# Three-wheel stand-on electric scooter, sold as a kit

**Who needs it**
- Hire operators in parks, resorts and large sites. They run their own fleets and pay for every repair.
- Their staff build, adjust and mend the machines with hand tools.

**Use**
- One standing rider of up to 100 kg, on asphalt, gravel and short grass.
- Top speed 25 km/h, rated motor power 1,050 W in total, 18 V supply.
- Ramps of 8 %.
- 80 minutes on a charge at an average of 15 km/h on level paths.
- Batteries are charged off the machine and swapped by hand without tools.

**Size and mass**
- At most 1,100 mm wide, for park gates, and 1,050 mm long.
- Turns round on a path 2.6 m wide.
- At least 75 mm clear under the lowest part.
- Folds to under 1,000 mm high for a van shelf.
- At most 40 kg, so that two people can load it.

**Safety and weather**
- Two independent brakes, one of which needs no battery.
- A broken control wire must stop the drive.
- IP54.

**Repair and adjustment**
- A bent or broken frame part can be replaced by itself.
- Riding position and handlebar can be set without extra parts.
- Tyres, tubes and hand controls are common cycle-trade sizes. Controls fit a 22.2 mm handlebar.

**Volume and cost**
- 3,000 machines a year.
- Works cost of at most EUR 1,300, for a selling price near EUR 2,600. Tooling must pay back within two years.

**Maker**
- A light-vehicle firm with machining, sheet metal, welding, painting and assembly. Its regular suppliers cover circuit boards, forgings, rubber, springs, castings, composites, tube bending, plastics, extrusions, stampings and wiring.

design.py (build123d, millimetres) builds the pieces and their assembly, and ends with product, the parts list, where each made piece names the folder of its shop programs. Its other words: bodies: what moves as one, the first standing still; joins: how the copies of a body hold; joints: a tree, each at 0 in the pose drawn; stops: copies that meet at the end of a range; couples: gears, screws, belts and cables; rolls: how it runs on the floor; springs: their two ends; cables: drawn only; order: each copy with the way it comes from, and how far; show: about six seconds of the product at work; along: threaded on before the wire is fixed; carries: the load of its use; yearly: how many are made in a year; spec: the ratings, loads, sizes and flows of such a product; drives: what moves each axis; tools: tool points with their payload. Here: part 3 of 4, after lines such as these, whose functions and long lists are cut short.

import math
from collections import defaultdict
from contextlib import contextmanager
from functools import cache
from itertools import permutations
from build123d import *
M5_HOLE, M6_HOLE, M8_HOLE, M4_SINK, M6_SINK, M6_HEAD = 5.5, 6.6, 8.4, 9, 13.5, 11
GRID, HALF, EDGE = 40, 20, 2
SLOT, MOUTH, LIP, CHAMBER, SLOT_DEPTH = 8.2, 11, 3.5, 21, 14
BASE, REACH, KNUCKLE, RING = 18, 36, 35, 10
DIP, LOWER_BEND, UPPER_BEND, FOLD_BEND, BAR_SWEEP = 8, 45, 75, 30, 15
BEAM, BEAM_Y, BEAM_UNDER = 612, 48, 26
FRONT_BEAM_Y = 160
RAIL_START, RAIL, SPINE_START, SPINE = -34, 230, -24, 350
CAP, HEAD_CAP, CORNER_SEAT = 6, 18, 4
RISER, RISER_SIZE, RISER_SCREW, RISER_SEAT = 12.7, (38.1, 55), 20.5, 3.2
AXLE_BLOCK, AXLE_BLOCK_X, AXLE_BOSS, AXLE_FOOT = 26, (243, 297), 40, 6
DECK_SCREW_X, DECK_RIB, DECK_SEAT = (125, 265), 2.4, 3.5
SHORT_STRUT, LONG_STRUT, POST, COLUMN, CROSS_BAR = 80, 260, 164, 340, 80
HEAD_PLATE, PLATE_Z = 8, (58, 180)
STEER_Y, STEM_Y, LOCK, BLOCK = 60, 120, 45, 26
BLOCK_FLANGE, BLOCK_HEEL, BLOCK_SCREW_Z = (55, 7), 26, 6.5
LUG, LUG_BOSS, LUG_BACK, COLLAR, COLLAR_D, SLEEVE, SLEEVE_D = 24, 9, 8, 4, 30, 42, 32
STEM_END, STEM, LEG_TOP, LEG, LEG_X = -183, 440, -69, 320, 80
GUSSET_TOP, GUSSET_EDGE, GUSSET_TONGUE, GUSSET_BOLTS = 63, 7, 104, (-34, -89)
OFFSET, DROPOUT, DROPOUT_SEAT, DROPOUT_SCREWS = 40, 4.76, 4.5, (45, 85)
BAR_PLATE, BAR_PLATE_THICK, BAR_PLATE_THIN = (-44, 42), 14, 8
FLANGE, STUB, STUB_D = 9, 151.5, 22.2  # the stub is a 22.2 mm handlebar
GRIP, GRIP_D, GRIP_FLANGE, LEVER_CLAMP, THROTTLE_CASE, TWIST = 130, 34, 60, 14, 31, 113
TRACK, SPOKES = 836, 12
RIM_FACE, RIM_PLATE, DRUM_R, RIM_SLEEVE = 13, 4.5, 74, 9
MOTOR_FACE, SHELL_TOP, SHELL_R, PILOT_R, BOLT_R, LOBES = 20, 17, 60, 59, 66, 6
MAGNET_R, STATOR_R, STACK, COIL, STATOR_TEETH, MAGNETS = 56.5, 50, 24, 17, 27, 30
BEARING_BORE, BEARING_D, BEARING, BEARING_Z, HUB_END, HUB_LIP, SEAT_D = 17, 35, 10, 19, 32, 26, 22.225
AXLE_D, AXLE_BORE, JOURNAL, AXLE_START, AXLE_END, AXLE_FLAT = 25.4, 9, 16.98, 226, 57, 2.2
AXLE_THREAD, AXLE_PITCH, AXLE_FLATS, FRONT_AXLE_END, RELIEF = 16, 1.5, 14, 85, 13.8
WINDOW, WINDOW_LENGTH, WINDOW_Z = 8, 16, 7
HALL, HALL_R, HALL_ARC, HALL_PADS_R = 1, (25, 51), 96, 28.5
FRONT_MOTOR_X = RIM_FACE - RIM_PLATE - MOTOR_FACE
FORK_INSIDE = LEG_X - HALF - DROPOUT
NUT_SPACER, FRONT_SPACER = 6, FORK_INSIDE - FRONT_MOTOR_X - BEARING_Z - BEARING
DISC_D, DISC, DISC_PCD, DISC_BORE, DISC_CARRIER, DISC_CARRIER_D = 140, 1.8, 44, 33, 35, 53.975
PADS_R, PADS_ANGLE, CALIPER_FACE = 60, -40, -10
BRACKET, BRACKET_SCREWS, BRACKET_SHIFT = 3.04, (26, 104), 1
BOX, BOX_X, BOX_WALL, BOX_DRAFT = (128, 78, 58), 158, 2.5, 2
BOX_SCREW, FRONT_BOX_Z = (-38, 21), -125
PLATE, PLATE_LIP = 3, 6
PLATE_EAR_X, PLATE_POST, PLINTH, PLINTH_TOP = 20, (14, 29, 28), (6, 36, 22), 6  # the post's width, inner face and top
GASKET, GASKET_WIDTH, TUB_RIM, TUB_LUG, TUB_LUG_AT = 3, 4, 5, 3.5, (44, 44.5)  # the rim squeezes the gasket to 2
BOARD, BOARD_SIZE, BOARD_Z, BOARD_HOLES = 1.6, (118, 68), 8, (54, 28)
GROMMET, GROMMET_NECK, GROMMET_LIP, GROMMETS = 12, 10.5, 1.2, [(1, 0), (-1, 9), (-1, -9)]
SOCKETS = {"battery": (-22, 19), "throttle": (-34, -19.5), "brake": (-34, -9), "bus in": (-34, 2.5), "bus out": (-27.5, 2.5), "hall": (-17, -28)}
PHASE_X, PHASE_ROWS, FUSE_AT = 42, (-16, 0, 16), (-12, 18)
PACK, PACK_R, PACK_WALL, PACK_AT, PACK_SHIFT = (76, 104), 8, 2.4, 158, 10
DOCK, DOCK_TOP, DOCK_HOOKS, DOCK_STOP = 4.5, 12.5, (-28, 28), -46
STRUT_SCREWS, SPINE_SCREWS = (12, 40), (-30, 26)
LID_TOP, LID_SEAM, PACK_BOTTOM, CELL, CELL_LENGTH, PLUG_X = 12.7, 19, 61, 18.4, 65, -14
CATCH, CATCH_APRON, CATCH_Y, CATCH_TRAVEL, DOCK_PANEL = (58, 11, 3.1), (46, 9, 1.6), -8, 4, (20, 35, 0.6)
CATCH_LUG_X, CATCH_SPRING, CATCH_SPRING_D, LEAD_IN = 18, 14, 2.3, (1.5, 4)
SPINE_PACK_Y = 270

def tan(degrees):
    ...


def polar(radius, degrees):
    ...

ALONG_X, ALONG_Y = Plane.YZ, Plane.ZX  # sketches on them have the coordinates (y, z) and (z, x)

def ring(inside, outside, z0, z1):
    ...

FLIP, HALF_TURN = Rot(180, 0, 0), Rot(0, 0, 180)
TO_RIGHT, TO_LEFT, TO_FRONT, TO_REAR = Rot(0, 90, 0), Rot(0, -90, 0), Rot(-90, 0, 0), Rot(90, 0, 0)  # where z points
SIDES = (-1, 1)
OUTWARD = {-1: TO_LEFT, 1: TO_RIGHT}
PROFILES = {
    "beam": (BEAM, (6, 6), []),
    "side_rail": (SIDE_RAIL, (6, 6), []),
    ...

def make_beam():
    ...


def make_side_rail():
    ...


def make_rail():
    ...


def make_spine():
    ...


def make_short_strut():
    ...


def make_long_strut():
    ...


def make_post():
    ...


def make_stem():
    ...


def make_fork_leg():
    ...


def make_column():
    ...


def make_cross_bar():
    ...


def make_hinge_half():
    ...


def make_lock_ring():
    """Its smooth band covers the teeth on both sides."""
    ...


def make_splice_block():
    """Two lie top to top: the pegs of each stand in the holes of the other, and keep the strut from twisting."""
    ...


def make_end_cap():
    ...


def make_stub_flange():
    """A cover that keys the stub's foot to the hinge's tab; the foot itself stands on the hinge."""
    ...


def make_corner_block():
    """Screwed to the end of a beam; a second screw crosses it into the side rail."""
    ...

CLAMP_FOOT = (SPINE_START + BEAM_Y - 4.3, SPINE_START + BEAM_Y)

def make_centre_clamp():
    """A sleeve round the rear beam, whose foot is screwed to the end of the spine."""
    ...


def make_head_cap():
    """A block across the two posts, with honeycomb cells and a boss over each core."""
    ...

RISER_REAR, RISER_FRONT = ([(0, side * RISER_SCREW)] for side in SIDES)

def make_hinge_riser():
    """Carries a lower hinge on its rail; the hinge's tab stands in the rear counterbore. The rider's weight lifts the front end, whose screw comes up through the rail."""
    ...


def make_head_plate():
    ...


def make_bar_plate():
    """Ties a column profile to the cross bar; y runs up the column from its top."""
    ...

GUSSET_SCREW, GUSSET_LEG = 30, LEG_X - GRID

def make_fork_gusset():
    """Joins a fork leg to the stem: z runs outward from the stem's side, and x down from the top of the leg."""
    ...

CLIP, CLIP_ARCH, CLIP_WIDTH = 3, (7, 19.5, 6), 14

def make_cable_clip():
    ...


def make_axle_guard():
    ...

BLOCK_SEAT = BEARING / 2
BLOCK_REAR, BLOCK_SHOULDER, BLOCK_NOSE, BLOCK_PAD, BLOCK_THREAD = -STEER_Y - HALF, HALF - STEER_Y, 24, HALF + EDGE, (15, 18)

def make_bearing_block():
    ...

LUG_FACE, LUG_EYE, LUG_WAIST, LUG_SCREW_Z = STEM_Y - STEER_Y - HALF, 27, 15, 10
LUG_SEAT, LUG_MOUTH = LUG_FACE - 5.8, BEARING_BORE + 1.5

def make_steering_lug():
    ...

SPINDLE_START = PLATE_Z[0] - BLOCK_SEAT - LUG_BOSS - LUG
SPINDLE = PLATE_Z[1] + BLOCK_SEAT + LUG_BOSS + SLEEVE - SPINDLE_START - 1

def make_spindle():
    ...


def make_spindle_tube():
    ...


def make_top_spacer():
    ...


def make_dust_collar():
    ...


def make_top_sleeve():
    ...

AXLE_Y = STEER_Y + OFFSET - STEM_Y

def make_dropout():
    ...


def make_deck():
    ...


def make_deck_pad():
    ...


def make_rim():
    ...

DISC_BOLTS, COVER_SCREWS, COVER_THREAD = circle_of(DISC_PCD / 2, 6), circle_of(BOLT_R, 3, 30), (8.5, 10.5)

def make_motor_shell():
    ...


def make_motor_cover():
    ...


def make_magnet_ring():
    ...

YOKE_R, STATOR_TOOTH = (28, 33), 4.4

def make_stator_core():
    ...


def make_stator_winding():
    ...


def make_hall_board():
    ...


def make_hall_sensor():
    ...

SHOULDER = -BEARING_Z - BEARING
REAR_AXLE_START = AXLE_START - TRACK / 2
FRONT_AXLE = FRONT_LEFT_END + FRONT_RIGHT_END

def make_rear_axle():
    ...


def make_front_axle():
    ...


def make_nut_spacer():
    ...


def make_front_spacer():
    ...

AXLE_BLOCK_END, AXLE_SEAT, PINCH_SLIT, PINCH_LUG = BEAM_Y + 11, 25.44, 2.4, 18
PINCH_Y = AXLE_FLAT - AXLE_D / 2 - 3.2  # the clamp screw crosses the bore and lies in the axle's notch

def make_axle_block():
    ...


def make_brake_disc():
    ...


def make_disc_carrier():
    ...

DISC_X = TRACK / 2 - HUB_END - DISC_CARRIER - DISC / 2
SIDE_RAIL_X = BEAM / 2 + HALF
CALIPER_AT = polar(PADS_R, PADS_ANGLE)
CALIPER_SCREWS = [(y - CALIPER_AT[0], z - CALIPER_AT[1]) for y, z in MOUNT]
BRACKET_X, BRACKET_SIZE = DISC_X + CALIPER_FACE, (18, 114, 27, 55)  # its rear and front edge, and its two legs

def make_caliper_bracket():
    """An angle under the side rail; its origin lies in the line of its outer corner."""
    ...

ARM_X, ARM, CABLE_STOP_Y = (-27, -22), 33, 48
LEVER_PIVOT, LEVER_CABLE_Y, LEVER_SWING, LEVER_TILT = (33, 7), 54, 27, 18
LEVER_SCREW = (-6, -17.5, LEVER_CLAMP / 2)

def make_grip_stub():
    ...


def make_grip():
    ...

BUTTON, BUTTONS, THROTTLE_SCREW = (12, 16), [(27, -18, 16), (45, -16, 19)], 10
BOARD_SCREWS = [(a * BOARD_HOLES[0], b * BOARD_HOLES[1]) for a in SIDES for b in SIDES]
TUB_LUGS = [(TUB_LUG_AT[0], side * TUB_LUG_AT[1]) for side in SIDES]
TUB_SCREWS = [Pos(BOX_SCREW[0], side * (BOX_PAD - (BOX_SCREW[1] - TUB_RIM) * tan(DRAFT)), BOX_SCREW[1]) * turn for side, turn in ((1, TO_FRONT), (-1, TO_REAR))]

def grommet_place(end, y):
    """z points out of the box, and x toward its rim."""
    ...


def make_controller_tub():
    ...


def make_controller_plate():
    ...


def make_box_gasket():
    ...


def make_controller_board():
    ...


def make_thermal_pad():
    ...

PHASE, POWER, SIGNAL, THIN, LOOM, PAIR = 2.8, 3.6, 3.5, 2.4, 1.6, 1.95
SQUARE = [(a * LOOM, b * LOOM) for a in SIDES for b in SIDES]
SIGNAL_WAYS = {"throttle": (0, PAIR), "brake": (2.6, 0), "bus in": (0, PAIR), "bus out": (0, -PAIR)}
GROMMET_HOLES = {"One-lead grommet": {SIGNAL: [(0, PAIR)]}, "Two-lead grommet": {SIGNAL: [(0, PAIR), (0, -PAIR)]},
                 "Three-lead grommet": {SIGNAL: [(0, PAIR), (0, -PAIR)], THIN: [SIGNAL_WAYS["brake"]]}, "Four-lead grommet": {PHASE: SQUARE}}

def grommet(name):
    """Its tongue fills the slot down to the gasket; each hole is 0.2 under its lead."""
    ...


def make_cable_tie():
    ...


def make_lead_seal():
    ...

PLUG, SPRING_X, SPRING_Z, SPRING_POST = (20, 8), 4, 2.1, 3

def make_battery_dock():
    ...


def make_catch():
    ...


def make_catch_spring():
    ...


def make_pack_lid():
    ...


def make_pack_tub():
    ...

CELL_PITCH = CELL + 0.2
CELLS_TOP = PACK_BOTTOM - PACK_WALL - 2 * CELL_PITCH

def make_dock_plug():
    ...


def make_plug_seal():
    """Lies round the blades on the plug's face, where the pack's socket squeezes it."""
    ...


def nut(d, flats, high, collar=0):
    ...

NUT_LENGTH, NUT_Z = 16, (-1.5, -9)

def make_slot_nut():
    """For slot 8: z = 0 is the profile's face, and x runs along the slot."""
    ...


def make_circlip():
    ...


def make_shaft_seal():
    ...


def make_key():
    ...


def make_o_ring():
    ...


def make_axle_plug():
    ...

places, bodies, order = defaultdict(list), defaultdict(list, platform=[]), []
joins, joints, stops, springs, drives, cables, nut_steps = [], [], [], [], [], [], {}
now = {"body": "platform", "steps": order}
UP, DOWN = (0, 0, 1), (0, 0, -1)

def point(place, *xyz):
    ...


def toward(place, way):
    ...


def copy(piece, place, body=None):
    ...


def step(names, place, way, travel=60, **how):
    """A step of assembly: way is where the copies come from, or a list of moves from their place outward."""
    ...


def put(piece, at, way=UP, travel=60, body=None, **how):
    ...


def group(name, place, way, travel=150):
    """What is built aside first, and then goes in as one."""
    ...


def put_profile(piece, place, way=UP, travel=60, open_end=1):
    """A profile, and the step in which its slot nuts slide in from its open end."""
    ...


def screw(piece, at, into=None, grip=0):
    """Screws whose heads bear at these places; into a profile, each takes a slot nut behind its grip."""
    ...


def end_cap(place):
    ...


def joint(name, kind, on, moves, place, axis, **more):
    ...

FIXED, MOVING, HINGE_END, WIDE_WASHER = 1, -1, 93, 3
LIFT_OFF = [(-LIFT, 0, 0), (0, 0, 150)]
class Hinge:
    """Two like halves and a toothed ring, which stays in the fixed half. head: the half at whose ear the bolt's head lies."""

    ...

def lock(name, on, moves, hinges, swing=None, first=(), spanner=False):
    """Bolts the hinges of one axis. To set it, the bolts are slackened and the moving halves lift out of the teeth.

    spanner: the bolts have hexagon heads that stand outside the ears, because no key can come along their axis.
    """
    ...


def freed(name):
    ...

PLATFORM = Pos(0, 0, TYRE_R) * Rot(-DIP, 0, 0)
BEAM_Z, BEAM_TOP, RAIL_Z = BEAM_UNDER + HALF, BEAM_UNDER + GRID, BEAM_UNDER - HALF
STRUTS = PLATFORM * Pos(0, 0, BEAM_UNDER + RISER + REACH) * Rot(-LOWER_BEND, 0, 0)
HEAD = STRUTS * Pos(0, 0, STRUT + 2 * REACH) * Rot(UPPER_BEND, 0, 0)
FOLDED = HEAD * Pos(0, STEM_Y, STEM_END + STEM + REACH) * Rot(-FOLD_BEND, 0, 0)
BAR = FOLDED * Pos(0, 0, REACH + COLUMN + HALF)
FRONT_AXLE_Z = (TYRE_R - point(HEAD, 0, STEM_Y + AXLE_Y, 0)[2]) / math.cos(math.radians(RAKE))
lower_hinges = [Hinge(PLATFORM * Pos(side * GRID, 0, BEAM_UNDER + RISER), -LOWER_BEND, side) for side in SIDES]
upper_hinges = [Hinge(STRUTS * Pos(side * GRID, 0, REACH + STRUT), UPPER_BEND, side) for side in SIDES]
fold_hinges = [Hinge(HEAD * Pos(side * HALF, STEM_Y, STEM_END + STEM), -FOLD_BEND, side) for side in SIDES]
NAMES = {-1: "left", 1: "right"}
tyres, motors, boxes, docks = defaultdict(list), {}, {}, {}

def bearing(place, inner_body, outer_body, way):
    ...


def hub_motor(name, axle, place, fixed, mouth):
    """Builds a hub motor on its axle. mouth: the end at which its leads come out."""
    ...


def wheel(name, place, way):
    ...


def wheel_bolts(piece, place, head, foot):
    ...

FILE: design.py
def controller(name, place, hosts):
    with group(f"{name} controller", place, UP, 80):
        plate = put("Controller plate", place)
        joins.append([put("Box gasket", place * Pos(0, 0, PLATE)), plate, "glue"])
        joins.append([put("Thermal pad", place), plate, "glue"])
        put("Controller board", place * Pos(0, 0, BOARD_Z))
        screw("Cap screw M3x6", [place * Pos(u, v, BOARD_Z + BOARD) for u, v in BOARD_SCREWS])
    screw("Button screw M6x12", [place * Pos(PLATE_EAR_X, side * BEAM_Y, PLATE) for side in SIDES], hosts, PLATE)
    boxes[name] = place


def close_box(name, signal_grommet):
    """The tub goes on once the motor is fitted and wired."""
    place = boxes[name]
    for end, y in GROMMETS:  # a tie behind each grommet takes a pull on its leads
        put("Cable tie", place * grommet_place(end, y) * Pos(0, 0, -BOX_WALL - GROMMET_LIP - 0.1) * FLIP, in_place="tied")
    with group(f"{name} tub", place, UP, 80):
        tub = put("Controller tub", place)
        for piece, (end, y) in zip(("Four-lead grommet", "Two-lead grommet", signal_grommet), GROMMETS):
            joins.append([put(piece, place * grommet_place(end, y), (1, 0, 0), 40), tub, "snap"])
    screw("Cap screw M3x8", [place * Pos(x, y, TUB_RIM + TUB_LUG) for x, y in TUB_LUGS])
    for at in TUB_SCREWS:
        screw("Sunk screw M6x12", place * at)


def dock(name, place, host, holes):
    on, catch = now["body"], f"{name} catch"
    with group(f"{name} dock", place, UP, 40):
        base = put("Battery dock", place)
        plug = put("Dock plug", place)
        joins.append([plug, base, "glue"])
        joins.append([put("Plug seal", place, [(0, 12, 0), (0, 0, 40)]), plug, "glue"])
        with group(catch, place, DOWN, 20):
            bar = put("Catch", place, body=catch)
            seat = place * Pos(SPRING_X - CATCH_SPRING, CATCH_Y, SPRING_Z) * TO_RIGHT
            spring = put("Catch spring", seat, (-1, 0, 0), 20)
    screw("Sunk screw M6x16", [place * Pos(x, y, DOCK) for x, y in holes], host, DOCK)
    joint(catch, "slide", on, catch, place * Pos(0, CATCH_Y, 0), (1, 0, 0), range=[0, CATCH_TRAVEL])
    stops.extend({"joint": catch, "at": at, "between": [bar, base]} for at in (0, CATCH_TRAVEL))
    springs.append({"copy": spring, "from": [catch, point(seat)], "to": [on, point(seat, 0, 0, CATCH_SPRING)]})
    docks[name] = (place, on, base, bar)


def battery(name):
    place, on, base, bar = docks[name]
    pack = now["body"] = f"{name} pack"
    with group(pack, place, [(0, PACK[1], 0), (0, 0, 40)]):
        tub = put("Pack tub", place)
        cells = put("Cell block", place, DOWN)
        board = put("Protection board", place, DOWN)
        socket = put("Pack socket", place, DOWN)
        lid = put("Pack lid", place, DOWN)
        joins.extend([[cells, tub, "glue"], [board, cells, "glue"], [socket, board, "solder"], [socket, lid, "glue"], [lid, tub, "weld"]])  # the weld is ultrasonic
    now["steps"][-1]["aside"] = {bar: toward(place, (CATCH_TRAVEL, 0, 0))}
    joint(pack, "slide", on, pack, place * Pos(0, 0, DOCK_TOP), (0, 1, 0), range=[0, PACK[1]], after={f"{name} catch": CATCH_TRAVEL}, comes_out=True, holds_by=[bar, lid])
    stops.append({"joint": pack, "at": 0, "between": [lid, base]})


def clip(place, host):
    put("Cable clip", place, travel=30)
    screw("Button screw M6x12", place * Pos(0, 0, CLIP), host, CLIP)
    return place


# ---------------------------------------------------------------- platform

def beam_at(y):
    return PLATFORM * Pos(-BEAM / 2, y, BEAM_Z) * TO_RIGHT


RAIL_X = (-GRID, 0, GRID)
middle_beam = put_profile("Beam", beam_at(BEAM_Y))
rails = {x: put_profile("Rail" if x else "Spine", PLATFORM * Pos(x, RAIL_START if x else SPINE_START, RAIL_Z) * TO_FRONT * HALF_TURN, (0, -1, 0)) for x in RAIL_X}
front_beam = put_profile("Beam", beam_at(FRONT_BEAM_Y), (-1, 0, 0))
for y, beam in ((BEAM_Y, middle_beam), (FRONT_BEAM_Y, front_beam)):
    screw("Cap screw M6x35", [PLATFORM * Pos(x, y, BEAM_UNDER - GRID + SLOT_DEPTH) * FLIP for x in RAIL_X], beam, GRID - SLOT_DEPTH)
put("Centre clamp", PLATFORM * Pos(0, -BEAM_Y, BEAM_Z), (0, -1, 0))
screw("Sunk screw M6x20", PLATFORM * Pos(0, CLAMP_FOOT[0] - BEAM_Y, RAIL_Z) * TO_REAR)
for x in RAIL_X:
    end_cap(PLATFORM * Pos(x, RAIL_START + RAIL if x else SPINE_START + SPINE, RAIL_Z) * TO_FRONT * HALF_TURN)
    if x:
        end_cap(PLATFORM * Pos(x, RAIL_START, RAIL_Z) * TO_REAR)
rear_beam = put_profile("Beam", beam_at(-BEAM_Y), UP, BEAM)

side_rails = {}
for side in SIDES:
    corners = [PLATFORM * Pos(side * BEAM / 2, y, BEAM_Z) * OUTWARD[side] * turn for y, turn in ((-BEAM_Y, Location()), (FRONT_BEAM_Y, HALF_TURN))]
    put("Corner block", corners)
    screw("Cap screw M6x25", [corner * Pos(0, 0, CORNER_SEAT) for corner in corners])
    with group(f"{NAMES[side]} side rail", PLATFORM, (side, 0, 0), 60):
        side_rails[side] = put_profile("Side rail", PLATFORM * Pos(side * SIDE_RAIL_X, HALF - BEAM_Y, BEAM_Z) * TO_FRONT)
    for corner in corners:
        screw("Sunk screw M6x60", corner * Pos(0, -HALF + 0.2, HALF) * TO_REAR)

for side, hinge in zip(SIDES, lower_hinges):
    riser = PLATFORM * Pos(side * GRID, 0, BEAM_UNDER)
    put("Hinge riser", riser)
    screw("Button screw M6x12", [riser * Pos(x, y, RISER_SEAT) for x, y in RISER_REAR], rails[side * GRID], RISER_SEAT)
    screw("Cap screw M6x35", [riser * Pos(x, y, SLOT_DEPTH - GRID) * FLIP for x, y in RISER_FRONT])
    hinge.half(FIXED, "Cap screw M8x20")
    hinge.ring()
dock("middle", PLATFORM * Pos(0, SPINE_PACK_Y, BEAM_UNDER), rails[0], [(0, y) for y in SPINE_SCREWS])

for side in SIDES:
    name, now["body"] = f"{NAMES[side]} wheel", "platform"
    clamps = []
    for x in AXLE_BLOCK_X:  # the blocks' screws are tightened with the axle in, which lines up the two bores
        clamps.append(put("Axle block", PLATFORM * Pos(side * x, 0, 0) * ALONG_X.location, (0, -1, 0)))
        screw("Cap screw M6x16", [PLATFORM * Pos(side * x, end * BEAM_Y, BEAM_UNDER - AXLE_FOOT) * FLIP for end in SIDES], [rear_beam, middle_beam], AXLE_FOOT)
    controller(NAMES[side], PLATFORM * Pos(side * BOX_X, 0, BEAM_UNDER) * (FLIP if side > 0 else Rot(0, 180, 0)), [rear_beam, middle_beam][::-side])
    motor = PLATFORM * Pos(side * TRACK / 2, 0, 0) * OUTWARD[side] * (HALF_TURN if side < 0 else Location())
    with group(name, motor, UP, 250):
        hub_motor(name, "Rear axle", motor, "platform", Pos(0, 0, REAR_AXLE_START) * FLIP)
        put("Nut spacer", motor * Pos(0, 0, -SHOULDER))
        put("Axle nut", motor * Pos(0, 0, NUT_SPACER - SHOULDER))
        joins.append([put("Axle plug", motor * Pos(0, 0, AXLE_END)), f"Rear axle-{len(places['Rear axle'])}", "press"])
        wheel(name, motor * Pos(0, 0, -MOTOR_FACE - RIM_FACE), DOWN)
        wheel(name, motor * Pos(0, 0, MOTOR_FACE + RIM_FACE) * FLIP, DOWN)
        wheel_bolts("Flange screw M5x60", motor, MOTOR_FACE + RIM_PLATE, -MOTOR_FACE - RIM_PLATE)
        carrier = motor * Pos(0, 0, -HUB_END) * FLIP
        put("Disc carrier", carrier, travel=200)
        if side > 0:
            put("Brake disc", carrier * Pos(0, 0, DISC_CARRIER), travel=160)
        screw("Button screw M5x45" if side > 0 else "Button screw M5x40", [carrier * Pos(x, y, DISC_CARRIER + DISC * (side > 0)) for x, y in DISC_BOLTS])
        now["body"] = "platform"
        guard = put("Axle guard", motor * Pos(0, 0, AXLE_BLOCK_X[1] + AXLE_BLOCK / 2 - TRACK / 2), DOWN, 130)
        joins.append([guard, f"Rear axle-{len(places['Rear axle'])}", "press"])
    screw("Cap screw M6x35", [PLATFORM * Pos(side * x, PINCH_LUG, PINCH_Y) * TO_FRONT for x in AXLE_BLOCK_X])
    joins.extend([block, f"Rear axle-{len(places['Rear axle'])}", "clamp"] for block in clamps)
    close_box(NAMES[side], "Two-lead grommet" if side < 0 else "One-lead grommet")

CALIPER = PLATFORM * Pos(DISC_X, *CALIPER_AT)
with group("caliper", PLATFORM, [(0, 0, -4), (0, 70, 0), (0, 0, -80)]):
    caliper = [copy("Caliper", CALIPER), copy("Caliper arm", CALIPER, "caliper arm")]
    step(caliper, CALIPER, UP)
    put("Caliper bracket", PLATFORM * Pos(BRACKET_X, 0, BEAM_UNDER), [(-1, 0, 0), (0, 0, 60)])
    screw("Cap screw M6x10", [CALIPER * Pos(CALIPER_FACE - BRACKET, y, z) * TO_LEFT for y, z in CALIPER_SCREWS])
screw("Button screw M6x12", [PLATFORM * Pos(SIDE_RAIL_X, y, BEAM_UNDER - BRACKET) * FLIP for y in BRACKET_SCREWS], side_rails[1], BRACKET)
beam_clip = clip(PLATFORM * Pos(200, FRONT_BEAM_Y, BEAM_UNDER) * Rot(0, 180, 0), front_beam)

# ---------------------------------------------------------------- struts

now["body"] = "struts"
for side, lower, upper in zip(SIDES, lower_hinges, upper_hinges):
    with group(f"{NAMES[side]} strut", lower.turned, LIFT_OFF):
        long_strut = put_profile("Long strut", lower.out * Pos(0, 0, SHORT_STRUT + 2 * BASE))
        put("Splice block", lower.out * Pos(0, 0, SHORT_STRUT + 2 * BASE) * FLIP)
        put("Splice block", lower.out * Pos(0, 0, SHORT_STRUT), DOWN)
        put("Short strut", lower.out, DOWN)
        lower.half(MOVING, "Cap screw M8x150")
        upper.half(FIXED)
        upper.ring()
        if side < 0:
            upper_clip, lower_clip = (clip(STRUTS * Pos(-HALF, 0, z) * TO_RIGHT, long_strut) for z in (360, 230))
        dock(NAMES[side], STRUTS * Pos(side * (GRID + PACK_SHIFT), HALF, PACK_AT) * TO_FRONT * HALF_TURN, long_strut, [(side * PACK_SHIFT, y) for y in STRUT_SCREWS])
# Backward the hinges meet the centre clamp; forward the next tooth would lay the packs on the decks.
lock("standing angle", "platform", "struts", lower_hinges, [-100, 0], spanner=True)

# ---------------------------------------------------------------- steering head

now["body"] = "head"
STEERING = HEAD * Pos(0, STEER_Y, 0)
with group("head", HEAD, LIFT_OFF):
    posts, blocks = [put_profile("Post", HEAD * Pos(side * GRID, 0, REACH), (side, 0, 0)) for side in SIDES], []
    for z, turn in zip(PLATE_Z, (Rot(0, 180, 0), Location())):
        block = STEERING * Pos(0, 0, z) * turn
        with group(f"bearing block {len(blocks) + 1}", HEAD, (0, 1, 0), 80):
            blocks.append(put("Bearing block", block))
            joins.append([bearing(block * Pos(0, 0, -BLOCK_SEAT), "fork", "head", UP), blocks[-1], "press"])
        seats = [block * Pos(side * GRID, BLOCK_SHOULDER + BLOCK_FLANGE[1], BLOCK_SCREW_Z) * TO_FRONT for side in SIDES]
        screw("Cap screw M6x16", sorted(seats, key=lambda seat: seat.position.X), posts, BLOCK_FLANGE[1])
    for z in PLATE_Z:
        plate = HEAD * Pos(0, -HALF, z) * TO_REAR
        put("Head plate", plate)
        screw("Sunk screw M6x20", [plate * Pos(x, 0, HEAD_PLATE) for x in RAIL_X], [posts[0], None, posts[1]], HEAD_PLATE)
    put("Head cap", HEAD * Pos(0, 0, REACH + POST))
    screw("Sunk screw M6x35", [HEAD * Pos(side * GRID, 0, REACH + POST + HEAD_CAP) for side in SIDES])
    for hinge in upper_hinges:
        hinge.half(MOVING)
# One way the hinges' halves meet; the other way, with the struts upright, the tyre reaches the middle pack.
lock("head angle", "struts", "head", upper_hinges, [UPPER_BEND - HINGE_END, 39], {**freed("standing angle"), "standing angle.turn": -LOWER_BEND})

# ---------------------------------------------------------------- stem and fork

now["body"] = "fork"
LUG_Z = [z - BLOCK_SEAT - LUG_BOSS - LUG for z in PLATE_Z]
GUSSETS = {side: HEAD * Pos(side * GRID, STEM_Y, LEG_TOP) * OUTWARD[side] * (HALF_TURN if side < 0 else Location()) for side in SIDES}
legs, leg_clips = {}, {}


def fork_leg(side, stem):
    with group(f"{NAMES[side]} leg", HEAD, (side, 0, 0), 60):
        foot = HEAD * Pos(side * LEG_X, STEM_Y, LEG_TOP) * FLIP * Rot(0, 0, side * 90)
        leg = legs[side] = put_profile("Fork leg", foot)
        end_cap(foot * Pos(0, 0, LEG))
        put("Dropout", HEAD * Pos(side * FORK_INSIDE + (side - 1) * DROPOUT / 2, STEM_Y + AXLE_Y, FRONT_AXLE_Z) * ALONG_X.location, (0, 0, -side))
        screw("Button screw M6x16", [HEAD * Pos(side * FORK_INSIDE, STEM_Y, FRONT_AXLE_Z + z) * OUTWARD[-side] for z in DROPOUT_SCREWS], leg, DROPOUT)
        if side > 0:
            leg_clips[side] = clip(HEAD * Pos(LEG_X - HALF, STEM_Y, -270) * TO_LEFT * Rot(0, 0, -90), leg)
    screw("Cap screw M6x55", [GUSSETS[side] * Pos(-z, 0, HALF + GRID - SLOT_DEPTH) for z in GUSSET_BOLTS], stem, HALF + GRID - SLOT_DEPTH)
    clip(HEAD * Pos(side * (LEG_X + HALF), STEM_Y, -120) * OUTWARD[side], leg)


with group("fork", HEAD, [(0, 0, -LUG_BOSS - 1), (0, 150, 0)]):
    stems = [put_profile("Stem", HEAD * Pos(side * HALF, STEM_Y, STEM_END), (side, 0, 0)) for side in SIDES]
    for z in LUG_Z:  # the lugs are tightened with the spindle through both as a gauge, and the bearing blocks once the stack is clamped
        put("Steering lug", STEERING * Pos(0, 0, z), (0, -1, 0))
        screw("Cap screw M6x16", [STEERING * Pos(side * HALF, LUG_SEAT - 0.1, z + LUG_SCREW_Z) * TO_REAR for side in SIDES], stems, LUG_FACE - LUG_SEAT + 0.1)
    for side, stem, hinge in zip(SIDES, stems, fold_hinges):
        put("Fork gusset", GUSSETS[side])
        screw("Cap screw M6x16", GUSSETS[side] * Pos(-GUSSET_SCREW, 0, 4), stem, 4)
        end_cap(HEAD * Pos(side * HALF, STEM_Y, STEM_END) * FLIP)
        hinge.half(FIXED)
        hinge.ring()
    fork_leg(1, stems[1])
lower_top, upper_top = (STEERING * Pos(0, 0, z + BLOCK_SEAT) for z in PLATE_Z)

put("Dust collar", lower_top, [(0, 0, LUG_BOSS + 1), (80, 0, 0)])
put("Spindle tube", lower_top * Pos(0, 0, LUG_BOSS + COLLAR), (1, 0, 0), 80)
put("Spindle", STEERING * Pos(0, 0, SPINDLE_START), travel=SPINDLE + 20)
with group("top spacer", HEAD, UP, 70):
    tube = put("Top spacer", upper_top)
    joins.append([put("Top sleeve", upper_top * Pos(0, 0, LUG_BOSS), DOWN), tube, "glue"])
for end in (STEERING * Pos(0, 0, SPINDLE_START) * FLIP, STEERING * Pos(0, 0, SPINDLE_START + SPINDLE + 1)):
    put("Wide washer", end, travel=20)
    screw("Button screw M8x20", end * Pos(0, 0, WIDE_WASHER))
joint("steering", "hinge", "head", "fork", STEERING, UP, range=[-LOCK, LOCK], holds_by="hand")
stops.extend({"joint": "steering", "at": side * LOCK, "between": [stem, blocks[0]]} for side, stem in zip(SIDES, stems[::-1]))
controller("front", HEAD * Pos(0, STEM_Y - HALF, FRONT_BOX_Z) * TO_REAR, stems[1])

front_motor = HEAD * Pos(FRONT_MOTOR_X, STEM_Y + AXLE_Y, FRONT_AXLE_Z) * TO_RIGHT * Rot(0, 0, 90)
with group("front wheel", HEAD, (-1, 0, 0), 250):
    hub_motor("front wheel", "Front axle", front_motor, "fork", Pos(0, 0, FRONT_AXLE[-1][1]))
    put("Front spacer", front_motor * Pos(0, 0, -SHOULDER), travel=80)
    wheel("front wheel", front_motor * Pos(0, 0, -FRONT_MOTOR_X), UP)
    wheel_bolts("Flange screw M5x55", front_motor, MOTOR_FACE + RIM_PLATE, -MOTOR_FACE)
now["body"] = "fork"
fork_leg(-1, stems[0])  # its dropout slides onto the axle, so this leg comes off to change the tyre
close_box("front", "Three-lead grommet")
AXLE_WASHER = 3
for side in SIDES:
    end = HEAD * Pos(side * (LEG_X - HALF), STEM_Y + AXLE_Y, FRONT_AXLE_Z) * OUTWARD[side]
    put("Axle washer", end)
    put("Axle nut", end * Pos(0, 0, AXLE_WASHER))
joins.append([put("Axle plug", HEAD * Pos(-FRONT_AXLE_END, STEM_Y + AXLE_Y, FRONT_AXLE_Z) * TO_LEFT), "Front axle-1", "press"])
joins.append([put("Slot cover", HEAD * Pos(LEG_X, STEM_Y - HALF, -255) * TO_REAR * Rot(0, 0, 90), travel=20), legs[1], "snap"])  # keeps the motor's leads in the slot
stem_clip = clip(HEAD * Pos(GRID, STEM_Y, 225) * TO_RIGHT, stems[1])

# ---------------------------------------------------------------- column and handlebar

now["body"] = "column"
inner_hinges = {side: Hinge(BAR * Pos(side * CROSS_BAR / 2, 0, 0) * OUTWARD[side], 0, side) for side in SIDES}
outer_hinges = {side: Hinge(inner_hinges[side].out * HALF_TURN, -BAR_SWEEP, -side) for side in SIDES}
with group("column", FOLDED, LIFT_OFF):
    columns = [put_profile("Column", FOLDED * Pos(side * HALF, 0, REACH), (side, 0, 0)) for side in SIDES]
    cross_bar = put_profile("Cross bar", BAR * Pos(-CROSS_BAR / 2, 0, 0) * TO_RIGHT * Rot(0, 0, -90), (0, -1, 0))
    screw("Cap screw M6x45", [BAR * Pos(side * HALF, 0, HALF - SLOT_DEPTH) for side in SIDES])
    for side, column in zip(SIDES, columns):
        for turn in (Location(), HALF_TURN):
            plate = BAR * Pos(side * HALF, 0, -HALF) * turn * Pos(0, -HALF, 0) * TO_REAR
            put("Bar plate", plate)
            screw("Sunk screw M6x20", plate * Pos(0, -HALF, BAR_PLATE_THIN), column, BAR_PLATE_THIN)
            screw("Sunk screw M6x25", plate * Pos(0, HALF, BAR_PLATE_THICK), cross_bar, BAR_PLATE_THICK)
    for hinge in fold_hinges:
        hinge.half(MOVING)
    for hinge in inner_hinges.values():
        hinge.half(FIXED, "Cap screw M8x25")
        hinge.ring()
    column_clips = [clip(FOLDED * Pos(side * GRID, 0, z) * OUTWARD[side], columns[side > 0]) for side, z in ((1, 50), (-1, 174))]
lock("fold", "fork", "column", fold_hinges)

GRIPS = {side: outer_hinges[side].out * HALF_TURN * Pos(0, 0, FLANGE) for side in SIDES}
for side in SIDES:
    inner, outer, link, arm = inner_hinges[side], outer_hinges[side], f"{NAMES[side]} link", f"{NAMES[side]} bar"
    now["body"] = link
    with group(link, inner.turned, LIFT_OFF):
        inner.half(MOVING, None)
        outer.half(FIXED, None)
        put("Nut M8", outer.seat(FIXED), (-1, 0, 0), 30)
        screw("Cap screw M8x25", inner.seat(MOVING))
        outer.ring()
    lock(f"{NAMES[side]} inner hinge", "column", link, [inner])
    now["body"], at = arm, GRIPS[side]
    with group(arm, outer.turned, LIFT_OFF):
        stub = put("Grip stub", at * Pos(0, 0, -FLANGE))
        put("Stub flange", at * Pos(0, 0, -FLANGE), travel=STUB + 10)
        outer.half(MOVING)
    lock(f"{NAMES[side]} outer hinge", link, arm, [outer])
    if side < 0:
        LEVER_AT = at * Rot(0, 0, -LEVER_TILT)
        lever = [copy("Brake lever", LEVER_AT), copy("Brake blade", LEVER_AT, "brake blade")]
        step(lever, at, UP, 170)
        screw("Cap screw M4x12", LEVER_AT * Pos(*LEVER_SCREW) * TO_LEFT)
        grip = put("Grip", at * Pos(0, 0, LEVER_CLAMP), travel=150)
        joins.extend([[lever[0], stub, "clamp"], [grip, stub, "glue"]])
        joint("brake", "hinge", arm, "brake blade", LEVER_AT * Pos(0, *LEVER_PIVOT), (1, 0, 0), range=[0, LEVER_SWING], holds_by="hand")  # a spring in the unit returns it
    else:
        throttle = [copy("Throttle case", at), copy("Throttle grip", at, "throttle")]
        throttle += [copy(piece, at * Pos(*where) * TO_REAR) for piece, where in zip(("Green button", "Red button"), BUTTONS)]
        step(throttle, at, UP, 170)
        screw("Set screw M4x10", at * Pos(0, STUB_D / 2 + 10, THROTTLE_SCREW) * TO_FRONT)
        joint("throttle", "hinge", arm, "throttle", at, UP, range=[0, 60], holds_by="hand")  # a spring in the unit returns it
ARM_RATIO = round((LEVER_CABLE_Y - LEVER_PIVOT[0]) / ARM, 2)
joint("caliper arm", "hinge", "platform", "caliper arm", CALIPER, (-1, 0, 0))  # no range of its own: it goes as far as the lever pulls it, 17 degrees

# ---------------------------------------------------------------- decks and batteries

now["body"] = "platform"
decks = []
for side in SIDES:
    for y, rows in ((0, {-BEAM_Y: rear_beam, BEAM_Y: middle_beam}), (FRONT_BEAM_Y, {0: front_beam})):
        at = PLATFORM * Pos(0, y, BEAM_TOP) * (HALF_TURN if side < 0 else Location())
        deck = put("Deck", at)
        for row, beam in rows.items():
            screw("Button screw M6x12", [at * Pos(x, side * row, DECK_SEAT) for x in DECK_SCREW_X], beam, DECK_SEAT)
        decks.append(put("Deck pad", at))
        joins.append([decks[-1], deck, "glue"])
for name in docks:
    battery(name)

for steps in [order] + [entry["steps"] for entry in order if "group" in entry]:
    steps[:] = [entry for entry in steps if entry.get("put", True)]

# ---------------------------------------------------------------- cables

SHEATH, WIRE, STRAP, TAP = 5, 1.5, 1.2, 1


def via(body, place, *corners):
    return [(body, Vector(point(place, *corner))) for corner in corners]


def beside(route, offset):
    """The route of a lead that keeps this offset from the middle of its loom."""
    moved = [(route[0][0], route[0][1] + offset)]
    for (_, a), (body, b), (_, c) in zip(route, route[1:], route[2:]):
        before, after = (b - a).normalized(), (c - b).normalized()
        mitre = offset - before * (offset.dot(before + after) / before.dot(before + after))
        moved.append((body, b + mitre))
        offset = mitre - after * mitre.dot(after)
    return moved + [(route[-1][0], route[-1][1] + offset)]


def cable(d, route, radius=None, finish="black rubber"):
    """Lays a cable along straight runs, and rounds each corner to the radius, or as far as its runs allow."""
    runs = [b - a for (_, a), (_, b) in zip(route, route[1:])]
    turns = [0, *(tan(a.get_angle(b) / 2) for a, b in zip(runs, runs[1:])), 0]
    room = [run.length / (a + b + 1e-9) for run, a, b in zip(runs, turns, turns[1:])]
    stations = [(*route[0], runs[0])]
    for k, (body, corner) in enumerate(route[1:-1], 1):
        lead = turns[k] * min(radius or 300, room[k - 1], room[k])
        stations += [(body, corner - runs[k - 1].normalized() * lead, runs[k - 1]), (body, corner + runs[k].normalized() * lead, runs[k])]
    stations.append((*route[-1], runs[-1]))
    kept = [a for a, b in zip(stations, stations[1:]) if (b[1] - a[1]).length > 1] + stations[-1:]
    cables.append({"d": d, "finish": finish, "through": [[body, [round(v, 2) for v in at], [round(v, 4) for v in way.normalized()]] for body, at, way in kept]})


def clipped(body, place, y, way=1):
    """Through a clip's arch, at y across it."""
    return via(body, place, (-way * 20, y, CLIP), (way * 20, y, CLIP))


def spliced(starts, ends):
    """Pairs the leads of two looms that run toward each other, so that they cross least."""
    ends = min(permutations(ends), key=lambda ends: sum((a[-1][1] - b[-1][1]).length ** 2 for a, b in zip(starts, ends)))
    return [a + b[::-1] for a, b in zip(starts, ends)]


BOX_BODY = {"left": "platform", "right": "platform", "front": "fork"}
BOX_END, BOARD_TOP = BOX[0] / 2, BOARD_Z + BOARD
PLUG_TOP, XT60_TOP, LUG_TOP = BOARD_TOP + 7, BOARD_TOP + 16, BOARD_TOP + 8


def to_socket(box, socket):
    """From outside the signal grommet to a socket on the board."""
    (u, v), (x, y) = SIGNAL_WAYS[socket], SOCKETS[socket]
    over = PLUG_TOP + {"bus out": 24, "brake": 11}.get(socket, 14)
    return via(BOX_BODY[box], boxes[box] * grommet_place(*GROMMETS[2]), (u, v, 22), (u, v, -11)) + via(BOX_BODY[box], boxes[box], (x, y, over), (x, y, PLUG_TOP))


def motor_leads(box, way, from_motor, from_box):
    """Three phases and the Hall lead: from the stator through the axle's window and bore into the controller."""
    body, motor, place = BOX_BODY[box], motors[f"{box} wheel"], boxes[box]
    loom = via(body, motor, (-16, 0, WINDOW_Z + 0.5 - way * 1.4), (0, 0, WINDOW_Z + 0.5 - way * 1.4)) + from_motor
    starts = [beside(loom, Vector(toward(motor, (0, y, z)))) for y, z in SQUARE]
    ends = [beside(via(body, place, (BOX_END - 13, 0, BEAM_UNDER)) + from_box, Vector(toward(place, (0, y, z)))) for y, z in SQUARE]
    *phases, hall = spliced(starts, ends)
    across = [(place.inverse() * Pos(route[-1][1])).position.Y for route in phases]
    for k, row in zip(sorted(range(3), key=across.__getitem__), PHASE_ROWS):
        angle = 180 - SQUARE[k][0] * (17 - 7 * SQUARE[k][1] / LOOM) / LOOM
        star = via(body, motor, (*polar(YOKE_R[1] - 2, angle), STACK / 2 + 1.6), (*polar(YOKE_R[0] - 2, angle), STACK / 2 + 1.6))
        cable(PHASE, star + phases[k] + via(body, place, (PHASE_X, row, LUG_TOP)), 12)
    pads = via(body, motor, (-HALL_PADS_R, 0, COIL - PHASE / 2), (-HALL_R[0], 0, COIL - PHASE / 2))
    cable(PHASE, pads + hall + via(body, place, (10, SOCKETS["hall"][1] + 12, PLUG_TOP + 16), (*SOCKETS["hall"], PLUG_TOP + 16), (*SOCKETS["hall"], PLUG_TOP)), 12)


def battery_leads(pack, box, between, twist=0):
    place, body = docks[pack][:2]
    (x, y), z, wall = SOCKETS["battery"], DOCK + PLUG[1] / 2, boxes[box] * grommet_place(*GROMMETS[1])
    outside = via(body, place, (PLUG_X, -PACK[1] / 2, z), (PLUG_X, -PACK[1] / 2 - 17, z)) + between
    inside = via(BOX_BODY[box], boxes[box], (x, y, XT60_TOP), (x, y, XT60_TOP + 14), (x - 16, y - 6, XT60_TOP + 14)) + via(BOX_BODY[box], wall, (0, 0, -14), (0, 0, 19))
    starts = [beside(outside, Vector(toward(place * Rot(0, twist, 0), (side * PAIR, 0, 0)))) for side in SIDES]
    for route in spliced(starts, [beside(inside[::-1], Vector(toward(wall, (0, side * PAIR, 0))))[::-1] for side in SIDES]):
        cable(POWER, route)


# Each motor has its own pack and controller:
# - 18 V rail (15 to 21 V): pack with its protection board, dock plug, two leads of 4 mm2, keyed XT60 plug, 40 A fuse, surge clamp, bridge of six MOSFETs.
#   8 N m at 25 km/h take 24 A at 17.5 V. 18 N m take 55 A in the winding; the pack's current is held to 44 A, so the peak lasts up to 13 km/h.
# - 12 V rail, 45 mA, switched and regulated on the board: three gate drivers. 5 V rail, 35 mA: processor, shunt amplifier, Hall latches.
# - Motor: three leads of 2.5 mm2 from the bridge's screw terminals; a six-core lead with a keyed plug for the three latches and the winding's thermistor.
# - The throttle with its two switches (five cores) and the brake lever's switch (two) plug into the front controller. A seven-core bus takes them on
#   to the left and the right one. Every board feeds their 5 V through a diode and reads them through 22k or more, so a flat pack stops its own wheel only.
# - The green switch is the main switch: it turns on the regulators of all three boards, which otherwise draw only their leakage.
# - The run line is a loop through all three boards and back. The red switch breaks it, and so does a broken core:
#   without its current a gate on each board blocks the bridge's upper switches, whatever the processor does.
#   The lower ones can still brake. A throttle signal outside 0.8 to 4.2 V counts as shut. In reset all phases float.
# - The lever's switch calls for electric braking on all wheels. The shunt reads both ways; charging is held to 8 A, and fades out from 20.5 V.
# - The rider stands close to the rear axle, so the controllers pull away at 0.55 m/s2 at most (4 N m a wheel on the level), and keep the rest for slopes.
#   Should the front wheel lift and spin up, its controller pulls the brake line, which brings it down.
# - A selector on each board sets the top speed to 25, 20 or 15 km/h.
# - The disc brake is pulled by a lined Bowden cable and needs no power. The packs are charged off the scooter.
# The loops at the head, the fold and the bar have slack for those joints' whole ranges. The slack for the standing angle lies between the struts
# and between the middle and the front beam
for name, (place, *_) in docks.items():  # six leads from the cell block to the protection board: its two ends, and a balance tap between each two groups
    for k, row in enumerate((-2, -2, -1, 0, 1, 2)):
        d, side = STRAP if k in (0, 5) else TAP, 1 if k % 2 else -1
        x, y, z = side * (CELL_LENGTH + d) / 2, row * (CELL_PITCH - 2.5), CELLS_TOP - 1.6 - d / 2
        cable(d, via(f"{name} pack", place, (x, y, CELLS_TOP + CELL_PITCH / 2), (x, y, z), (side * 26, y, z)), 3.7, "red rubber" if k == 5 else "black rubber")
for side in SIDES:
    motor_leads(NAMES[side], -1, via("platform", PLATFORM, (side * AXLE_BLOCK_X[1], 0, 0)), via("platform", PLATFORM, (side * AXLE_START, 0, 0)))
    x = {-1: -72, 1: 64.5}[side]  # the right pair leaves room for the brake's cable
    battery_leads(NAMES[side], NAMES[side], via("platform", PLATFORM, (side * 62, 90, 88), (x, 132, 62), (x, 132, 22), (x, 165, -12), (x, 110, -12), (x, 45, 12)), 45 * (side < 0))
motor_leads("front", 1, via("fork", HEAD, (FRONT_AXLE_END + 14, STEM_Y + AXLE_Y, FRONT_AXLE_Z), (LEG_X + 16, STEM_Y - 29, FRONT_AXLE_Z + 30), (LEG_X, STEM_Y - 27, FRONT_AXLE_Z + 55), (LEG_X, STEM_Y - 12.5, FRONT_AXLE_Z + 85), (LEG_X, STEM_Y - 12.5, FRONT_AXLE_Z + 110)),
            via("fork", HEAD, (LEG_X, STEM_Y - HALF - BEAM_UNDER, FRONT_BOX_Z), (LEG_X, STEM_Y - HALF - BEAM_UNDER, FRONT_BOX_Z - 28), (LEG_X, STEM_Y - 12.5, FRONT_BOX_Z - 60), (LEG_X, STEM_Y - 12.5, FRONT_BOX_Z - 85)))
battery_leads("middle", "front", via("platform", PLATFORM, (-4, 196, 72), (0, 110, 74), (0, -2, 72)) + via("struts", STRUTS, (0, -22, 22), (-2, 10, 105), (-10, 13, 150), (-17, 15.4, 190)) + clipped("struts", lower_clip, 15.4, -1)[1:] + clipped("struts", upper_clip, 15.4, -1)[1:]
              + via("struts", STRUTS, (-17, 50, 410), (-38, 172, 366)) + via("fork", HEAD, (-BOX_END - 19, 28, FRONT_BOX_Z + 4)), 90)
cable(SIGNAL, to_socket("front", "bus out")[::-1] + via("fork", HEAD, (-BOX_END - 17, 35, FRONT_BOX_Z - 16)) + via("struts", STRUTS, (-28, 165, 392), (-10, 55, 425)) + clipped("struts", upper_clip, 9.6)[:1] + clipped("struts", lower_clip, 9.6)[1:]
      + via("struts", STRUTS, (-14, 5, 70)) + via("platform", PLATFORM, (-10, 78, 70), (-15, 122, 36), (-60, 105, 36), (-64, 75, 19), (-66, 8, 21), (-66, -11, 16)) + to_socket("left", "bus in"))
cable(SIGNAL, to_socket("left", "bus out")[::-1] + via("platform", PLATFORM, (-64, -2, -20), (64, 11, -20)) + to_socket("right", "bus in"))

# The throttle's lead is sold longer than this frame needs: its surplus hangs in a loop round the right leg.
cable(SIGNAL, via("right bar", GRIPS[1], (27, 4, 3), (27, 4, -30)) + via("right link", BAR, (120, 10, -30)) + via("column", BAR, (75, 14, -25), (42, 38, -42), (30, 42, -80)) + via("column", FOLDED, (43, 24, 250), (43, 16.5, 190))
      + clipped("column", column_clips[0], 16.5)[:1] + via("column", FOLDED, (43, 16.5, 0)) + clipped("fork", stem_clip, 16.5)
      + via("fork", HEAD, (42, 146, 80), (98, 152, -50), (128, 154, -165), (100, 162, -255), (LEG_X - HALF - CLIP, 172, -288)) + clipped("fork", leg_clips[1], 13)
      + via("fork", HEAD, (52, 70, -270), (40, 80, -200), (-BOX_END - 22, 76, -190)) + to_socket("front", "throttle"))
cable(THIN, via("left bar", LEVER_AT, (-8, 24, 6), (-36, 24, 6)) + via("left bar", GRIPS[-1], (-27, 10, -25)) + via("left link", BAR, (-120, 10, -30)) + via("column", BAR, (-75, 14, -27), (-42, 38, -44), (-30, 42, -80)) + via("column", FOLDED, (-41.5, 22, 260), (-41.5, 14, 220))
      + via("column", FOLDED, (-41.5, 14, 0)) + via("fork", HEAD, (-41.5, STEM_Y + 14, 225), (-42, STEM_Y + 5, 40), (-46, STEM_Y - 28, 5), (-BOX_END - 26, STEM_Y - 25, -55), (-BOX_END - 26, STEM_Y - 24, FRONT_BOX_Z - 8)) + to_socket("front", "brake"))

# The brake's cable runs in wide bends. Under the right strut it hangs free, which lets the fork steer and the pack slide out, and it dips between the beams.
STOP = (ARM_X[0] - 2.5, ARM)
bowden = (via("left bar", LEVER_AT, (0, LEVER_CABLE_Y, -8), (0, LEVER_CABLE_Y, -50)) + via("column", BAR, (-35, 68, 5)) + via("column", FOLDED, (97, 26, 215), (47, 10, 5))
          + clipped("fork", stem_clip, 10.2) + via("fork", HEAD, (52, STEM_Y - 8, 30)) + via("struts", STRUTS, (50, 92, 335))
          + via("platform", PLATFORM, (80, 42, -14), (164, 72, -8), (140, FRONT_BEAM_Y + 14, BEAM_UNDER - CLIP)) + clipped("platform", beam_clip, 13, -1)[1:]
          + via("platform", CALIPER, (STOP[0], FRONT_BEAM_Y + 13 - CALIPER_AT[0], STOP[1]), (STOP[0], CABLE_STOP_Y - 4, STOP[1])))
cable(SHEATH, bowden)
cable(WIRE, via("brake blade", LEVER_AT, (0, LEVER_CABLE_Y, 1)) + bowden[1:-1] + via("caliper arm", CALIPER, (STOP[0], 4.5, STOP[1])), finish="steel")

# ---------------------------------------------------------------- the pieces

BLACK, ORANGE, CORAL, SILVER = "#17181c plastic", "#f04a14 plastic", "#f4503c paint", "aluminium"
NYLON, EXTRUDED, DIE_CAST = "PA6-GF30", "aluminium 6063-T6", "aluminium A380"
MADE = {
    **{name.replace("_", " ").capitalize(): (EXTRUDED, SILVER) for name in PROFILES},
    **dict.fromkeys(["End cap", "Stub flange", "Corner block", "Centre clamp", "Head cap", "Head plate", "Bar plate", "Fork gusset", "Battery dock", "Cable clip"], (NYLON, BLACK)),
    **dict.fromkeys(["Deck", "Rim", "Top sleeve"], (NYLON, ORANGE)),
    **dict.fromkeys(["Controller tub", "Pack lid", "Pack tub"], ("PC-ABS V0", BLACK)),
    **dict.fromkeys(["Hinge half", "Splice block", "Bearing block", "Steering lug", "Axle block", "Controller plate"], (DIE_CAST, "black paint")),
    **dict.fromkeys(["Motor shell", "Motor cover"], (DIE_CAST, "#f04a14 paint")),
    **dict.fromkeys(["Rear axle", "Front axle"], ("alloy steel 42CrMo4", "zinc steel")),
    **dict.fromkeys(["Spindle tube", "Top spacer", "Nut spacer", "Front spacer", "Grip stub"], ("aluminium 6061-T6", SILVER)),
    **dict.fromkeys(["Dropout", "Caliper bracket"], ("structural steel S355", "black paint")),
    **dict.fromkeys(["Controller board", "Hall board"], ("FR4", "green plastic")),
    "Lock ring": (DIE_CAST, CORAL), "Hinge riser": ("aluminium 6061-T6", "black paint"), "Catch": ("acetal (POM)", ORANGE), "Catch spring": ("stainless steel 304", "stainless steel"),
    "Deck pad": ("rubber EPDM", "#333438 rubber"), "Grip": ("TPE", "#ff7a3c rubber"), "Axle guard": ("TPE", "#17181c rubber"), "Spindle": ("steel C45", "zinc steel"),
    **dict.fromkeys(["Disc carrier", "Dust collar"], ("aluminium 6061-T6", "#f04a14 paint")), "Brake disc": ("stainless steel 420", "stainless steel"), "Box gasket": ("foam", "#2a2b2e rubber"),
}
SCREWS = {"Cap": "ISO4762", "Sunk": "ISO10642", "Button": "ISO7380", "Set": "ISO4026", "Hexagon": "ISO4017"}
STATOR = "wound outrunner stator 100 x 24 on its carrier, 27 slots, 18 V 350 W, 0.33 N m/A, 0.12 ohm"
THROTTLE = "Hall twist throttle 5 V for a 22.2 bar, with a latching main switch and a latching stop switch that breaks"
LEVER, CALIPER_UNIT = "brake lever for a 22.2 bar, with return spring and cut-off switch 5 V", "cable disc brake caliper with pads and return spring, IS rear mount, for a 140 disc"


def thread(male, d, pitch, start, end):
    return {"male": male, "d": d, "pitch": pitch, "from": start, "to": end}


def unit(name, finish, material, grams, **more):
    return {"bought": name, "finish": finish, "material": material, "grams": grams, **more}


# Screws that go into metal carry a locking patch, which the standard names leave out
BOUGHT = {
    **{name: {"bought": f"{SCREWS[name.split()[0]]} {name.split()[-1]}", "finish": "stainless steel"} for name in places if name.split()[0] in SCREWS},
    **{name: {"bought": f"{SCREWS[name.split()[0]]} {name.split()[-1]} 10.9", "finish": "zinc steel"} for name in places if name.startswith(("Cap screw M6x35", "Cap screw M8", "Hexagon"))},
    **{f"Flange screw M5x{length}": unit(f"flanged button screw ISO 7380-2, M5 x {length}", "zinc steel", "steel", 10, threads=[thread(True, 5, 0.8, [0, 0, 0], [0, 0, -length])]) for length in (55, 60)},
    "Flange nut M5": unit("flanged lock nut DIN 6926, M5", "zinc steel", "steel", 2, threads=[thread(False, 5, 0.8, [0, 0, 0], [0, 0, 7.1])]),
    "Slot nut": unit("T-slot nut with leaf spring for slot 8, M6", "zinc steel", "steel", 11, threads=[thread(False, 6, 1, [0, 0, NUT_Z[0]], [0, 0, NUT_Z[1]])]),
    "Nut M8": {"bought": "ISO4032 M8"}, "Axle nut": {"bought": "ISO10511 M16x1.5"}, "Axle washer": {"bought": "ISO7089 M16"},
    "O-ring": {"bought": "ORING 110x1.5"}, "Bearing inner ring": {"bought": "BEARING 6003"}, "Bearing outer ring": {"bought": "BEARING 6003"},  # sealed, 2RS
    "Circlip": unit("internal circlip DIN 472, 35 x 1.5", "blackened steel", "spring steel", 3, flexible=True),
    "Shaft seal": unit("NBR lip seal 7/8 x 1 1/8 x 1/8 inch", "black rubber", "rubber", 2),
    "Rim sleeve": unit("knurled compression limiter 5.5 x 9 x 4.5", "zinc steel", "steel", 1.4),
    "Hall sensor": unit("bipolar Hall latch SS41F, 5 V", BLACK, "epoxy", 0.1),
    "Wide washer": unit("thick wide washer 8.4 x 30 x 3", "stainless steel", "stainless steel", 15),
    "Key": unit("parallel key DIN 6885 A 4 x 4 x 16", "steel", "steel", 2),
    "Axle plug": unit("rubber blanking plug for a 9 bore", "black rubber", "rubber", 1),
    **{name: unit(f"slit slide-in {name.lower()} for a 2.5 wall", "black rubber", "rubber", 2) for name in GROMMET_HOLES},
    "Lead seal": unit("slit sealing insert for four 2.8 leads, for a 9 bore", "black rubber", "rubber", 1),
    "Cable tie": unit("cable tie 2.5 x 100", BLACK, "PA6", 0.2),
    "Slot cover": unit("cover strip for slot 8, 100 long", "#c8cacd plastic", "PP", 2),
    "Thermal pad": unit("silicone gap pad 29 x 43 x 2.5, drawn as squeezed", "grey rubber", "silicone", 7),
    "Tyre": unit("tyre 12 1/2 x 2 1/4 (57-203)", "#22252b rubber", "rubber", 480),
    "Inner tube": unit("inner tube 12 1/2 x 2 1/4 with angled Schrader valve, 18 psi", "black rubber", "rubber", 130),
    "Stator core": unit(STATOR, "steel", "steel", 720), "Stator winding": unit(STATOR, "copper", "copper", 330),
    "Magnet ring": unit("outrunner rotor ring 113 x 24 with 30 NdFeB magnets", "steel", "steel", 355),
    "Cell block": unit("welded block of ten 30 A 18650 lithium cells, 5S2P, 18 V 6 Ah", "#2f6fb5 plastic", "steel", 480),
    "Protection board": unit("5S lithium protection board with balancer, thermistor and soft start, 50 A", "green plastic", "FR4", 25),
    "Pack socket": unit("blade battery socket, 2 poles, 45 A", BLACK, "PA6", 7), "Dock plug": unit("blade battery plug, 2 poles, 45 A", BLACK, "PA6", 4),
    "Plug seal": unit("EPDM sponge pad 20 x 8 x 2 with two slits, drawn as squeezed", "black rubber", "rubber", 0.2),
    "Throttle case": unit(THROTTLE, BLACK, "ABS", 60, threads=[thread(False, 4, 0.7, [0, 21.5, THROTTLE_SCREW], [0, STUB_D / 2, THROTTLE_SCREW])]),
    "Throttle grip": unit(THROTTLE, "black rubber", "ABS", 65),
    "Green button": unit(THROTTLE, "#0c8a62 plastic", "ABS", 1), "Red button": unit(THROTTLE, "#e0303a plastic", "ABS", 1),
    "Brake lever": unit(LEVER, "black paint", "aluminium", 50, threads=[thread(False, 4, 0.7, [1, *LEVER_SCREW[1:]], [8, *LEVER_SCREW[1:]])]),
    "Brake blade": unit(LEVER, "black paint", "aluminium", 27),
    "Caliper": unit(CALIPER_UNIT, "black paint", "aluminium", 150, threads=[thread(False, 6, 1, [CALIPER_FACE, y, z], [CALIPER_FACE + 8, y, z]) for y, z in CALIPER_SCREWS]),
    "Caliper arm": unit(CALIPER_UNIT, "blackened steel", "steel", 35),
}


def copies(piece, shape):
    return [place * shape for place in places[piece]]


if __name__ == "__main__":
    assembly = Compound(children=[
        *copies("Beam", make_beam()),  # Beam
        *copies("Rail", make_rail()),  # Rail
        *copies("Spine", make_spine()),  # Spine
        *copies("Centre clamp", make_centre_clamp()),  # Centre clamp
        *copies("End cap", make_end_cap()),  # End cap
        *copies("Corner block", make_corner_block()),  # Corner block
        *copies("Side rail", make_side_rail()),  # Side rail
        *copies("Hinge riser", make_hinge_riser()),  # Hinge riser
        *copies("Hinge half", make_hinge_half()),  # Hinge half
        *copies("Lock ring", make_lock_ring()),  # Lock ring
        *copies("Battery dock", make_battery_dock()),  # Battery dock
        *copies("Catch", make_catch()),  # Catch
        *copies("Catch spring", make_catch_spring()),  # Catch spring
        *copies("Axle block", make_axle_block()),  # Axle block
        *copies("Controller plate", make_controller_plate()),  # Controller plate
        *copies("Box gasket", make_box_gasket()),  # Box gasket
        *copies("Controller board", make_controller_board()),  # Controller board
        *copies("Controller tub", make_controller_tub()),  # Controller tub
        *copies("Rear axle", make_rear_axle()),  # Rear axle
        *copies("Motor shell", make_motor_shell()),  # Motor shell
        *copies("Hall board", make_hall_board()),  # Hall board
        *copies("Motor cover", make_motor_cover()),  # Motor cover
        *copies("Nut spacer", make_nut_spacer()),  # Nut spacer
        *copies("Rim", make_rim()),  # Rim
        *copies("Disc carrier", make_disc_carrier()),  # Disc carrier
        *copies("Axle guard", make_axle_guard()),  # Axle guard
        *copies("Brake disc", make_brake_disc()),  # Brake disc
        *copies("Caliper bracket", make_caliper_bracket()),  # Caliper bracket
        *copies("Cable clip", make_cable_clip()),  # Cable clip
        *copies("Long strut", make_long_strut()),  # Long strut
        *copies("Splice block", make_splice_block()),  # Splice block
        *copies("Short strut", make_short_strut()),  # Short strut
        *copies("Post", make_post()),  # Post
        *copies("Bearing block", make_bearing_block()),  # Bearing block
        *copies("Head plate", make_head_plate()),  # Head plate
        *copies("Head cap", make_head_cap()),  # Head cap
        *copies("Stem", make_stem()),  # Stem
        *copies("Steering lug", make_steering_lug()),  # Steering lug
        *copies("Fork gusset", make_fork_gusset()),  # Fork gusset
        *copies("Fork leg", make_fork_leg()),  # Fork leg
        *copies("Dropout", make_dropout()),  # Dropout
        *copies("Dust collar", make_dust_collar()),  # Dust collar
        *copies("Spindle tube", make_spindle_tube()),  # Spindle tube
        *copies("Spindle", make_spindle()),  # Spindle
        *copies("Top spacer", make_top_spacer()),  # Top spacer
        *copies("Top sleeve", make_top_sleeve()),  # Top sleeve
        *copies("Front axle", make_front_axle()),  # Front axle
        *copies("Front spacer", make_front_spacer()),  # Front spacer
        *copies("Column", make_column()),  # Column
        *copies("Cross bar", make_cross_bar()),  # Cross bar
        *copies("Bar plate", make_bar_plate()),  # Bar plate
        *copies("Grip stub", make_grip_stub()),  # Grip stub
        *copies("Stub flange", make_stub_flange()),  # Stub flange
        *copies("Grip", make_grip()),  # Grip
        *copies("Deck", make_deck()),  # Deck
        *copies("Deck pad", make_deck_pad()),  # Deck pad
        *copies("Pack tub", make_pack_tub()),  # Pack tub
        *copies("Pack lid", make_pack_lid()),  # Pack lid
        *copies("Slot nut", make_slot_nut()),  # Slot nut
        *copies("Nut M8", nut(8, 13, 6.8)),  # Nut M8
        *copies("Dock plug", make_dock_plug()),  # Dock plug
        *copies("Plug seal", make_plug_seal()),  # Plug seal
        *copies("Thermal pad", make_thermal_pad()),  # Thermal pad
        *copies("Cable tie", make_cable_tie()),  # Cable tie
        *copies("One-lead grommet", grommet("One-lead grommet")),  # One-lead grommet
        *copies("Two-lead grommet", grommet("Two-lead grommet")),  # Two-lead grommet
        *copies("Three-lead grommet", grommet("Three-lead grommet")),  # Three-lead grommet
        *copies("Four-lead grommet", grommet("Four-lead grommet")),  # Four-lead grommet
        *copies("Lead seal", make_lead_seal()),  # Lead seal
        *copies("Bearing inner ring", ring(BEARING_BORE, 22.8, 0, BEARING)),  # Bearing inner ring
        *copies("Bearing outer ring", ring(23.2, BEARING_D, 0, BEARING)),  # Bearing outer ring
        *copies("Circlip", make_circlip()),  # Circlip
        *copies("Shaft seal", make_shaft_seal()),  # Shaft seal
        *copies("Hall sensor", make_hall_sensor()),  # Hall sensor
        *copies("Rim sleeve", ring(M5_HOLE, RIM_SLEEVE, 0, RIM_PLATE)),  # Rim sleeve
        *copies("Magnet ring", make_magnet_ring()),  # Magnet ring
        *copies("Key", make_key()),  # Key
        *copies("Stator core", make_stator_core()),  # Stator core
        *copies("Stator winding", make_stator_winding()),  # Stator winding
        *copies("O-ring", make_o_ring()),  # O-ring

        *copies("Axle nut", nut(16, 24, 14.8, 4.8)),  # Axle nut
        *copies("Axle plug", make_axle_plug()),  # Axle plug
